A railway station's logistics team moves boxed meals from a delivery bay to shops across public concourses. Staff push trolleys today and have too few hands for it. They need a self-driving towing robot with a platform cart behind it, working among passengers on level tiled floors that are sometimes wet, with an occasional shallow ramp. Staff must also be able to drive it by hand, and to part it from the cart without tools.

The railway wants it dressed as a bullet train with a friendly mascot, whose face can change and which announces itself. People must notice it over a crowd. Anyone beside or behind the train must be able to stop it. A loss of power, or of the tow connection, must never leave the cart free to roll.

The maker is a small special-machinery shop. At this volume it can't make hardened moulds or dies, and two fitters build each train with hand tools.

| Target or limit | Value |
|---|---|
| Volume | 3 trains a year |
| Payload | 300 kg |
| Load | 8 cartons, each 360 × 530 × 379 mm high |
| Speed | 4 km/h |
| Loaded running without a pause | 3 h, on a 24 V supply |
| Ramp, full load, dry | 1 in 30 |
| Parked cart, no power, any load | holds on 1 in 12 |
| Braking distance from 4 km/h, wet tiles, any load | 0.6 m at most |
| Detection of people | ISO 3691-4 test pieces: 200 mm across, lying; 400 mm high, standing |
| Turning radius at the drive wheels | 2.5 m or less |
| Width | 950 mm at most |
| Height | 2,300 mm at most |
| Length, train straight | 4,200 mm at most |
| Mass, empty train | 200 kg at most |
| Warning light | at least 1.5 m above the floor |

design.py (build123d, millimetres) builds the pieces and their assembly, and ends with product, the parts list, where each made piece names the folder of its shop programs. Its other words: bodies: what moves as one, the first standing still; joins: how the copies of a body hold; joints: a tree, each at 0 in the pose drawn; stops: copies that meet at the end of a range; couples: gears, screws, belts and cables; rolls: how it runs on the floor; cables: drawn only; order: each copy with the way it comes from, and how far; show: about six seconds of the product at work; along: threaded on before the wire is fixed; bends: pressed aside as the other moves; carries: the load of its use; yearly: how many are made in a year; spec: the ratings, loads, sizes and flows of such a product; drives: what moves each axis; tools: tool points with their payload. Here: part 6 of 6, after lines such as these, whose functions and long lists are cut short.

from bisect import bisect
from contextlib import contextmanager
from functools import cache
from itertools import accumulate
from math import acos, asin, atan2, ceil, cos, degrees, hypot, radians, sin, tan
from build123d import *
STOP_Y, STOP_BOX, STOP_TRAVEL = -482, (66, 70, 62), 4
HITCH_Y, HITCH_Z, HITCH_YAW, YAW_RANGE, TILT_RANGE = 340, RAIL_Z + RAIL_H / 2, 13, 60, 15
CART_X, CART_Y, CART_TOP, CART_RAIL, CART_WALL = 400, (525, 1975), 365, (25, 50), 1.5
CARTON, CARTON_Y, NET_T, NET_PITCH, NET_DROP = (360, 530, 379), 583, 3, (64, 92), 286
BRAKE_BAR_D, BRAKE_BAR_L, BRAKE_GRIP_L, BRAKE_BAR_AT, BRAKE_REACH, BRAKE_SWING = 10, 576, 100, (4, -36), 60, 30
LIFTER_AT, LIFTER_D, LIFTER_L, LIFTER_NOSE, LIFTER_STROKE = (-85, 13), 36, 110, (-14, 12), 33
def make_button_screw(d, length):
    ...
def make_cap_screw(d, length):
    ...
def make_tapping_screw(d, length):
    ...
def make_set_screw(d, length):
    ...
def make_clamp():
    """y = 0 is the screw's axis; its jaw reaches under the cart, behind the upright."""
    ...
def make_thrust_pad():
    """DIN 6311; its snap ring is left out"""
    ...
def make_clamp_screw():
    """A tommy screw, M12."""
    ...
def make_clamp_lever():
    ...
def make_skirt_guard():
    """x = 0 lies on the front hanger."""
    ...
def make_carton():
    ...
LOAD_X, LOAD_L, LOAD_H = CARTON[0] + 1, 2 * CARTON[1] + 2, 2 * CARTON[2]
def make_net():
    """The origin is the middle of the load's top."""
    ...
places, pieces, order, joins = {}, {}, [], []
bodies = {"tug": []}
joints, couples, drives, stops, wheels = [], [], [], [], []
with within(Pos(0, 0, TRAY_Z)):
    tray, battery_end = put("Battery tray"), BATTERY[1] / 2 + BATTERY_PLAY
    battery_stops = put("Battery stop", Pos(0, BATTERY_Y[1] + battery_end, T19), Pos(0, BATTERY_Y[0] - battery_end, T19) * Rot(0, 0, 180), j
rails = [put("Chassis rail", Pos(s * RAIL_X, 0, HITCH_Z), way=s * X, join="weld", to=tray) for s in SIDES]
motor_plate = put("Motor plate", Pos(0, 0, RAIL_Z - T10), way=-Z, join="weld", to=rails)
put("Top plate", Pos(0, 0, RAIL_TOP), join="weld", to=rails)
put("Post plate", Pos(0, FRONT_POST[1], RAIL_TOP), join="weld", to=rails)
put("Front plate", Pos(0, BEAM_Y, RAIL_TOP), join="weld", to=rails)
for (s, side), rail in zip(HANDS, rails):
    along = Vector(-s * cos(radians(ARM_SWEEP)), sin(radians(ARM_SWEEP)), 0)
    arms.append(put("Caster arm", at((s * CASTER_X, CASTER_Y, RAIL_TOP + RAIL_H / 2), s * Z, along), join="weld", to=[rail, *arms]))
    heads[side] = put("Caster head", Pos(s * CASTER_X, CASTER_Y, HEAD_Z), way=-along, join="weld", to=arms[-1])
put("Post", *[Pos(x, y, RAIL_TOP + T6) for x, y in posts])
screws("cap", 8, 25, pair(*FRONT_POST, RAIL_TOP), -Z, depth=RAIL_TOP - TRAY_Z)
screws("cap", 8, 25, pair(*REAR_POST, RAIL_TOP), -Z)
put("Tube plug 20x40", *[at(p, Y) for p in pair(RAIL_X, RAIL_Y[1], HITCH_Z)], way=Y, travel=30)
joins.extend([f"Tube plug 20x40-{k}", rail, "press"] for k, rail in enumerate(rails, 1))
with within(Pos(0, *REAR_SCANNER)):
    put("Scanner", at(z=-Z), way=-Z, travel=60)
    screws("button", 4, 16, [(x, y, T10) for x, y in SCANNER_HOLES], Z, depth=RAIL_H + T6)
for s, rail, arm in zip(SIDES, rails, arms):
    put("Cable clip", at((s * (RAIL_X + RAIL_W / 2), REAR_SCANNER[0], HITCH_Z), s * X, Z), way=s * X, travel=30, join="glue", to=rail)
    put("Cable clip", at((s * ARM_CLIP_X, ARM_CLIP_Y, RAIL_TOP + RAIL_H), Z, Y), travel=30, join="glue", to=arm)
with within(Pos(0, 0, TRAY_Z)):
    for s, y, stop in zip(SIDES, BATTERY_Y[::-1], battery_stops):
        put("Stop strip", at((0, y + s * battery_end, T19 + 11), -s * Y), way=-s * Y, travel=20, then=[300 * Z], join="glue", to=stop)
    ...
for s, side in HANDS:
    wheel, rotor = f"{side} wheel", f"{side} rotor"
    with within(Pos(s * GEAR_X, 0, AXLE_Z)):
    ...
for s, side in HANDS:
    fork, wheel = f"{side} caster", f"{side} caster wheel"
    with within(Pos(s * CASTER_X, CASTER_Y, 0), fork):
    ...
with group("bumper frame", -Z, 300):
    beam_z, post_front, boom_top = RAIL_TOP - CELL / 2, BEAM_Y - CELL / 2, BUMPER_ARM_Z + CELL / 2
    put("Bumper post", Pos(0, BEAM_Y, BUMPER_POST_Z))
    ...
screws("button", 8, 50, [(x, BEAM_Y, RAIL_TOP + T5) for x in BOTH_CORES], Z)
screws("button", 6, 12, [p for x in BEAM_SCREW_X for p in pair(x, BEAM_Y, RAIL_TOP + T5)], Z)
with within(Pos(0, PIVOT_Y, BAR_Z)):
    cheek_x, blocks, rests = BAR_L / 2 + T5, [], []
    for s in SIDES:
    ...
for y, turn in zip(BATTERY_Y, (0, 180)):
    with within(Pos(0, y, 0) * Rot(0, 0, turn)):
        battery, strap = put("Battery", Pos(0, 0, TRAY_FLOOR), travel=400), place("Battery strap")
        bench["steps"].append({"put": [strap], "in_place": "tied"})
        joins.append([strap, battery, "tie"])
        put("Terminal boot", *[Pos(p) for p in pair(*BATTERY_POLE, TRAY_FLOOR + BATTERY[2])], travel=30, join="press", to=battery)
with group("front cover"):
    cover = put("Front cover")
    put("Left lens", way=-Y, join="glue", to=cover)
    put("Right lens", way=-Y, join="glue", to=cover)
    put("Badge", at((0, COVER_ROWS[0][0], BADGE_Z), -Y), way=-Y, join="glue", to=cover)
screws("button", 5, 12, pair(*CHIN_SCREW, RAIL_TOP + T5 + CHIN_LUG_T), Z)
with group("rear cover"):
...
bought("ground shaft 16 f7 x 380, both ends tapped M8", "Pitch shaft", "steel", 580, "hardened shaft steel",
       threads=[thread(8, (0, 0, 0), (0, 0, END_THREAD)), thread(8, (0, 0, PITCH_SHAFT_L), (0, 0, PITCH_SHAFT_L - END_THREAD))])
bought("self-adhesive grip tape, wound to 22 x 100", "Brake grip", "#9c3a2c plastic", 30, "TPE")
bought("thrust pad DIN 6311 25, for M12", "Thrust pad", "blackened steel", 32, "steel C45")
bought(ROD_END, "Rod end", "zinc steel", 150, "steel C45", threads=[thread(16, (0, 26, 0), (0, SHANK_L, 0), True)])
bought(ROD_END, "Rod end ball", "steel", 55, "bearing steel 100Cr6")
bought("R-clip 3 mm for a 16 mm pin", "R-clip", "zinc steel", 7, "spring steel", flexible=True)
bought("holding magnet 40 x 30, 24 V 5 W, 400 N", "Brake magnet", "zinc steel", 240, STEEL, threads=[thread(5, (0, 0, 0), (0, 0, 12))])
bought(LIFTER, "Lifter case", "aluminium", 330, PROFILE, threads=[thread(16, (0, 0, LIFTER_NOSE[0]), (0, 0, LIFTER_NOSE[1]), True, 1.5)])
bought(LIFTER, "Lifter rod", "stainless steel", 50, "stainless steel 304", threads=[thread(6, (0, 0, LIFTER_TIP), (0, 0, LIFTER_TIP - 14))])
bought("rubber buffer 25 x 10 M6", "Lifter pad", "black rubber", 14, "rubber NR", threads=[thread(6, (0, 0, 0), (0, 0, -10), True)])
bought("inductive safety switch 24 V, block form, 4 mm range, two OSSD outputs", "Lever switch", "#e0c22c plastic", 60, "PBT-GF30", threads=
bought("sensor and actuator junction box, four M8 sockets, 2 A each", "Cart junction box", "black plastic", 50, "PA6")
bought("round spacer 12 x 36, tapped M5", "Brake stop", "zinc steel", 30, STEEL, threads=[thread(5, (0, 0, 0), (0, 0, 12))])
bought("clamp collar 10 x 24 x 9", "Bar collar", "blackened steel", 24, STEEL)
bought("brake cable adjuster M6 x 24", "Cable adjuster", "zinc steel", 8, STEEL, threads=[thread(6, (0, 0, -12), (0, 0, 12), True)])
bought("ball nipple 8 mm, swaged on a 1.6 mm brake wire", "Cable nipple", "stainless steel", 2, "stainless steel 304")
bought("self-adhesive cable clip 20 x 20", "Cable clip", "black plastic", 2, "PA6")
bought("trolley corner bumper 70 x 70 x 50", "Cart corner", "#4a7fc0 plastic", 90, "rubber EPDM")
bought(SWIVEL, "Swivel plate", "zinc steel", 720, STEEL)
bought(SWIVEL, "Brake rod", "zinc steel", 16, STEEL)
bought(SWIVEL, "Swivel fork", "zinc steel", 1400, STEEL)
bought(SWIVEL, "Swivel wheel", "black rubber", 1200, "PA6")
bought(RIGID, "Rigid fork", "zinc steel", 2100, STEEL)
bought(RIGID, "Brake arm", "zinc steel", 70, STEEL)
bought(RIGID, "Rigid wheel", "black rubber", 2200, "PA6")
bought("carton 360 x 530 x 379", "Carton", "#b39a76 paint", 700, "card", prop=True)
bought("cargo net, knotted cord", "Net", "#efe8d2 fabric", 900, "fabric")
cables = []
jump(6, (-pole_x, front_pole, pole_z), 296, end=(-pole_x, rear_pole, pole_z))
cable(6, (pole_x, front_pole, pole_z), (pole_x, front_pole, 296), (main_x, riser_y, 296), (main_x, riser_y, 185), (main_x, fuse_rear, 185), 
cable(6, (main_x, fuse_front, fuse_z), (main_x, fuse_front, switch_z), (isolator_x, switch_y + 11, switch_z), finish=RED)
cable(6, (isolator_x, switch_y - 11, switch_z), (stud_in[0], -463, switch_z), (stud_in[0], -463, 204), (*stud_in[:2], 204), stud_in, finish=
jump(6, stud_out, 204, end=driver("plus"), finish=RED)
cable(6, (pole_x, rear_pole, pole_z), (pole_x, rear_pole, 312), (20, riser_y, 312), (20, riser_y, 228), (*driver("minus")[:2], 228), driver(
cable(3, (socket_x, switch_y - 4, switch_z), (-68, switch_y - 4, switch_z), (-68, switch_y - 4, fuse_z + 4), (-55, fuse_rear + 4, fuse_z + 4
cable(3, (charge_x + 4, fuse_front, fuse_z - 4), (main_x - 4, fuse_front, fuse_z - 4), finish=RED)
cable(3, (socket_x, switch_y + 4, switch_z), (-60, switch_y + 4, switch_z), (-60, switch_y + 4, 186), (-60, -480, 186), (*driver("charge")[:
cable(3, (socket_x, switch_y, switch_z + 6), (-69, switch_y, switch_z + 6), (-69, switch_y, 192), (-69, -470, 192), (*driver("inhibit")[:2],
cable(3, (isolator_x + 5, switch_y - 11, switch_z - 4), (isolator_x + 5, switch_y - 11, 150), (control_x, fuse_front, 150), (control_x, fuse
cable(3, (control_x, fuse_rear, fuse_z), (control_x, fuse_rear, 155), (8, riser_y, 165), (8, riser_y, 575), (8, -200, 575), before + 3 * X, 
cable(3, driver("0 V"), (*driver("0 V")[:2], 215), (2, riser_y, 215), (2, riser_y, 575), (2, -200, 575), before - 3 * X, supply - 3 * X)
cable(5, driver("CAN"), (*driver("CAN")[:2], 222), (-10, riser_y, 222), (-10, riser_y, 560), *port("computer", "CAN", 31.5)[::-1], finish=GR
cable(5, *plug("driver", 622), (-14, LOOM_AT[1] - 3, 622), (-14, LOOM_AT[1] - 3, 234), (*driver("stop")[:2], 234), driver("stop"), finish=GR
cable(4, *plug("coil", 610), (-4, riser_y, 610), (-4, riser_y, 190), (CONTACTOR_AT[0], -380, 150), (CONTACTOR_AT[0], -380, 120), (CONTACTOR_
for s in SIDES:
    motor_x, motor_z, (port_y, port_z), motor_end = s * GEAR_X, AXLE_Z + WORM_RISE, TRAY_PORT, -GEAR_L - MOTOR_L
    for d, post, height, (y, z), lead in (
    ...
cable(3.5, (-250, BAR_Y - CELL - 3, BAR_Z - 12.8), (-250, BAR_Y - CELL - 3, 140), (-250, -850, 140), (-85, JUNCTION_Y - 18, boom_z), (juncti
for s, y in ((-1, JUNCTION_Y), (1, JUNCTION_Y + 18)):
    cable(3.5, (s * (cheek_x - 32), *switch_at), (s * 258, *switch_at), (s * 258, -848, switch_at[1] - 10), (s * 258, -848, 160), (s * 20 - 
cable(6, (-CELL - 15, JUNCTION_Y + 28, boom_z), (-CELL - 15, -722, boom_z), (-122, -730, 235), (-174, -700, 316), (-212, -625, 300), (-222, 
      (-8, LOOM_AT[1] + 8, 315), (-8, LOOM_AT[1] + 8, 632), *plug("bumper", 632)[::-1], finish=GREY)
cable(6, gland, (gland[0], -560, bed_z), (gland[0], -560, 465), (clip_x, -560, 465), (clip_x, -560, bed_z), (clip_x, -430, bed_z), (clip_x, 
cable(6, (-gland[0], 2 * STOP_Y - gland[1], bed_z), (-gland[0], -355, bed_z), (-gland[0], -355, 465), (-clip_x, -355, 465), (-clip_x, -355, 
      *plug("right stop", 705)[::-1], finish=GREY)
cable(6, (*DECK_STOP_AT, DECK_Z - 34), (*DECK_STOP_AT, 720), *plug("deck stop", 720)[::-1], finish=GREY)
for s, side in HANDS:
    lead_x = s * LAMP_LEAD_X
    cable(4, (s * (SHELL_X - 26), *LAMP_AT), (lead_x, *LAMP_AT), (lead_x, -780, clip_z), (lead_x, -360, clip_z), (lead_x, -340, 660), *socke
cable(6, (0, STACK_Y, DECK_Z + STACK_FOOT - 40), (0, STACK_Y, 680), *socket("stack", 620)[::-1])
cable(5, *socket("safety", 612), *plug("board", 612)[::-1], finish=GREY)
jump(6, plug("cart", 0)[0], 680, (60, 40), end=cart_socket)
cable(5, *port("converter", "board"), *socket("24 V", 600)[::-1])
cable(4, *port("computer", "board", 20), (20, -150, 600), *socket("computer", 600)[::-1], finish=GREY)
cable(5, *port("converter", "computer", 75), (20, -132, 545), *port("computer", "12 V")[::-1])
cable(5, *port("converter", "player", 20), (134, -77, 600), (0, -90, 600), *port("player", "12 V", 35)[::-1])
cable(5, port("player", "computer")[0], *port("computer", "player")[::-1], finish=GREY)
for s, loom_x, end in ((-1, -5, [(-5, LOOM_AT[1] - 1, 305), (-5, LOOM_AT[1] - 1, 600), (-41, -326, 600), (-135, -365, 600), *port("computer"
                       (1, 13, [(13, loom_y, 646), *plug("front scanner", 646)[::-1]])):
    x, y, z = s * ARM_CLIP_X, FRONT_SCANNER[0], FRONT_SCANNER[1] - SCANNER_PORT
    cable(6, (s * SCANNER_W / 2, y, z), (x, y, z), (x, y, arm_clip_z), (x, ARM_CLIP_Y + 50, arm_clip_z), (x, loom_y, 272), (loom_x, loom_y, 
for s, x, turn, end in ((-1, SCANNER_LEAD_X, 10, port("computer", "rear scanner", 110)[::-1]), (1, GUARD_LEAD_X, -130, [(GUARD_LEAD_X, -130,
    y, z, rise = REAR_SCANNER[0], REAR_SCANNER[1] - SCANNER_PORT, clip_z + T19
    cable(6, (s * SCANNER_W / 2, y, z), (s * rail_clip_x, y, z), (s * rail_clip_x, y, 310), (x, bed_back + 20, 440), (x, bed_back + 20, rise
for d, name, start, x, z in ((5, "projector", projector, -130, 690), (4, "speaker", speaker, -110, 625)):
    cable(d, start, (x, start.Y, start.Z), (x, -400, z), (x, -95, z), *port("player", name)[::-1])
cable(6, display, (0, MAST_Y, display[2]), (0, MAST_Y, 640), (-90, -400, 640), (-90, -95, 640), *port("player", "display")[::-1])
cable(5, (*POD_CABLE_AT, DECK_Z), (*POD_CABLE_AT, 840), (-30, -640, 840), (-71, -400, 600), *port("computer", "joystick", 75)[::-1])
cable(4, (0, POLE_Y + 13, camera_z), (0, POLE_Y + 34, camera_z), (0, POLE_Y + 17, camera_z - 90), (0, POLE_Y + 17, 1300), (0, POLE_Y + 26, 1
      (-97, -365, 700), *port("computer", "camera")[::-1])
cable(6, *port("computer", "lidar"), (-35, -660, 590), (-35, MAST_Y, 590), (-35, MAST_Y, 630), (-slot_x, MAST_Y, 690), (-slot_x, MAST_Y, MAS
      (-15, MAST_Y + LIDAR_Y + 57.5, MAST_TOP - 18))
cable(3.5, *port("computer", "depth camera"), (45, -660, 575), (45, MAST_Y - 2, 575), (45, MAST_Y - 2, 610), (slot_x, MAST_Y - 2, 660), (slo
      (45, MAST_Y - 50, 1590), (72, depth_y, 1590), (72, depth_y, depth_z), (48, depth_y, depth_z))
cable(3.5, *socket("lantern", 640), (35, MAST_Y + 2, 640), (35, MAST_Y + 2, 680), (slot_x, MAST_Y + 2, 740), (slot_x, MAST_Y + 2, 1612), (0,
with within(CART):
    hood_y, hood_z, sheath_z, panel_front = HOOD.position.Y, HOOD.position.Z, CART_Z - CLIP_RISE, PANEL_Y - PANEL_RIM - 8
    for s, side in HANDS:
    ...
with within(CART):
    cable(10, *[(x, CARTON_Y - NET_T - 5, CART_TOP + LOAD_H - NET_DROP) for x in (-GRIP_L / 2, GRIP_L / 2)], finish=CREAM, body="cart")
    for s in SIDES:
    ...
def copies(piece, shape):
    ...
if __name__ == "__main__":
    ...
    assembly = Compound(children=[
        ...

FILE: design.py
        *copies("Skirt guard", make_skirt_guard()),  # Skirt guard
        *copies("Clamp", make_clamp()),  # Clamp
        *copies("Thrust pad", make_thrust_pad()),  # Thrust pad
        *copies("Clamp screw", make_clamp_screw()),  # Clamp screw
        *copies("Clamp lever", make_clamp_lever()),  # Clamp lever
        *copies("Carton", make_carton()),  # Carton
        *copies("Net", make_net()),  # Net
        *copies("Cap screw M8x25", make_cap_screw(8, 25)),  # Cap screw M8x25
        *copies("Button screw M4x8", make_button_screw(4, 8)),  # Button screw M4x8
        *copies("Cap screw M5x16", make_cap_screw(5, 16)),  # Cap screw M5x16
        *copies("Cap screw M6x20", make_cap_screw(6, 20)),  # Cap screw M6x20
        *copies("Button screw M6x18", make_button_screw(6, 18)),  # Button screw M6x18
        *copies("Button screw M8x90", make_button_screw(8, 90)),  # Button screw M8x90
        *copies("Button screw M8x20", make_button_screw(8, 20)),  # Button screw M8x20
        *copies("Button screw M6x12", make_button_screw(6, 12)),  # Button screw M6x12
        *copies("Button screw M6x16", make_button_screw(6, 16)),  # Button screw M6x16
        *copies("Button screw M6x10", make_button_screw(6, 10)),  # Button screw M6x10
        *copies("Button screw M8x50", make_button_screw(8, 50)),  # Button screw M8x50
        *copies("Cap screw M5x6", make_cap_screw(5, 6)),  # Cap screw M5x6
        *copies("Set screw M4x4", make_set_screw(4, 4)),  # Set screw M4x4
        *copies("Button screw M3x6", make_button_screw(3, 6)),  # Button screw M3x6
        *copies("Button screw M4x10", make_button_screw(4, 10)),  # Button screw M4x10
        *copies("Button screw M6x40", make_button_screw(6, 40)),  # Button screw M6x40
        *copies("Tapping screw 4.2x16", make_tapping_screw(4.2, 16)),  # Tapping screw 4.2x16
        *copies("Tapping screw 4.8x22", make_tapping_screw(4.8, 22)),  # Tapping screw 4.8x22
        *copies("Tapping screw 3.5x13", make_tapping_screw(3.5, 13)),  # Tapping screw 3.5x13
        *copies("Button screw M6x25", make_button_screw(6, 25)),  # Button screw M6x25
        *copies("Button screw M6x22", make_button_screw(6, 22)),  # Button screw M6x22
        *copies("Tapping screw 4.2x13", make_tapping_screw(4.2, 13)),  # Tapping screw 4.2x13
        *copies("Tapping screw 3.5x16", make_tapping_screw(3.5, 16)),  # Tapping screw 3.5x16
        *copies("Button screw M4x12", make_button_screw(4, 12)),  # Button screw M4x12
        *copies("Button screw M4x16", make_button_screw(4, 16)),  # Button screw M4x16
        *copies("Tapping screw 4.8x16", make_tapping_screw(4.8, 16)),  # Tapping screw 4.8x16
        *copies("Button screw M8x70", make_button_screw(8, 70)),  # Button screw M8x70
        *copies("Cap screw M8x16", make_cap_screw(8, 16)),  # Cap screw M8x16
        *copies("Button screw M5x10", make_button_screw(5, 10)),  # Button screw M5x10
        *copies("Button screw M5x12", make_button_screw(5, 12)),  # Button screw M5x12
        *copies("Button screw M8x25", make_button_screw(8, 25)),  # Button screw M8x25
    ])

product = {
    "name": "Station parcel tug with cart",
    "yearly": 3,
    "pieces": pieces,
    "bodies": bodies,
    "joins": joins,
    "joints": joints,
    "stops": stops,
    "couples": couples,
    "drives": drives,
    "bends": [[lifter_pad, brake_bar]],
    "rolls": {"along": [0, -1, 0], "wheels": wheels},
    # For level floors, at 4 km/h: the rated pull of 274 N takes the loaded train up 1 in 25. The tug's tyres brake with 200 N, the cart's front drums with 250 N,
    # and its rear ones with up to 480 N, as their load allows. Once they bite, the full train stops in 0.34 m, and one loaded on the front row only in 0.42 m (0.5 m on wet tiles).
    # Parked on 1 in 12, that cart needs 186 N, which the front drums give alone. The front protective field is 2 m: 0.75 m to the hoop's apex, 0.33 m of response, 0.5 m of braking, and margin.
    "tools": [{"on": cart_deck, "at": list((CART * Pos(0, CARTON_Y + LOAD_L / 2, CART_TOP)).position), "payload_kg": 300}],
    "carries": [{"on": [cart_deck], "newtons": 2943}],
    "cables": cables,
    "order": order,
    "show": [
        {"light": True, "move": {"joystick.tilt": 15}, "seconds": 0.4},
        {"move": {"roll": 900, "hitch.turn": HITCH_YAW}, "seconds": 1.3},
        {"move": {"roll": 1900}, "seconds": 1, "steady": True},
        {"move": {"roll": 2800, "hitch.turn": HITCH_YAW + 25, "left caster": 25, "right caster": 25, "cart left swivel": -25, "cart right swivel": -25}, "seconds": 1.3},
        {"move": {"bumper": 20, "left stop": STOP_TRAVEL, "brake lever": BRAKE_SWING, "joystick.tilt": 0}, "seconds": 0.5},
        {"move": {"bumper": 0, "left stop": 0}, "seconds": 0.4},
        {"move": {"brake lifter": LIFTER_STROKE, "brake lever": 0}, "seconds": 1},
        {"move": {"brake lifter": 0}, "seconds": 1},
    ],
    "spec": {"grams": 156500, "volts": 24, "run_hours": 3},
}
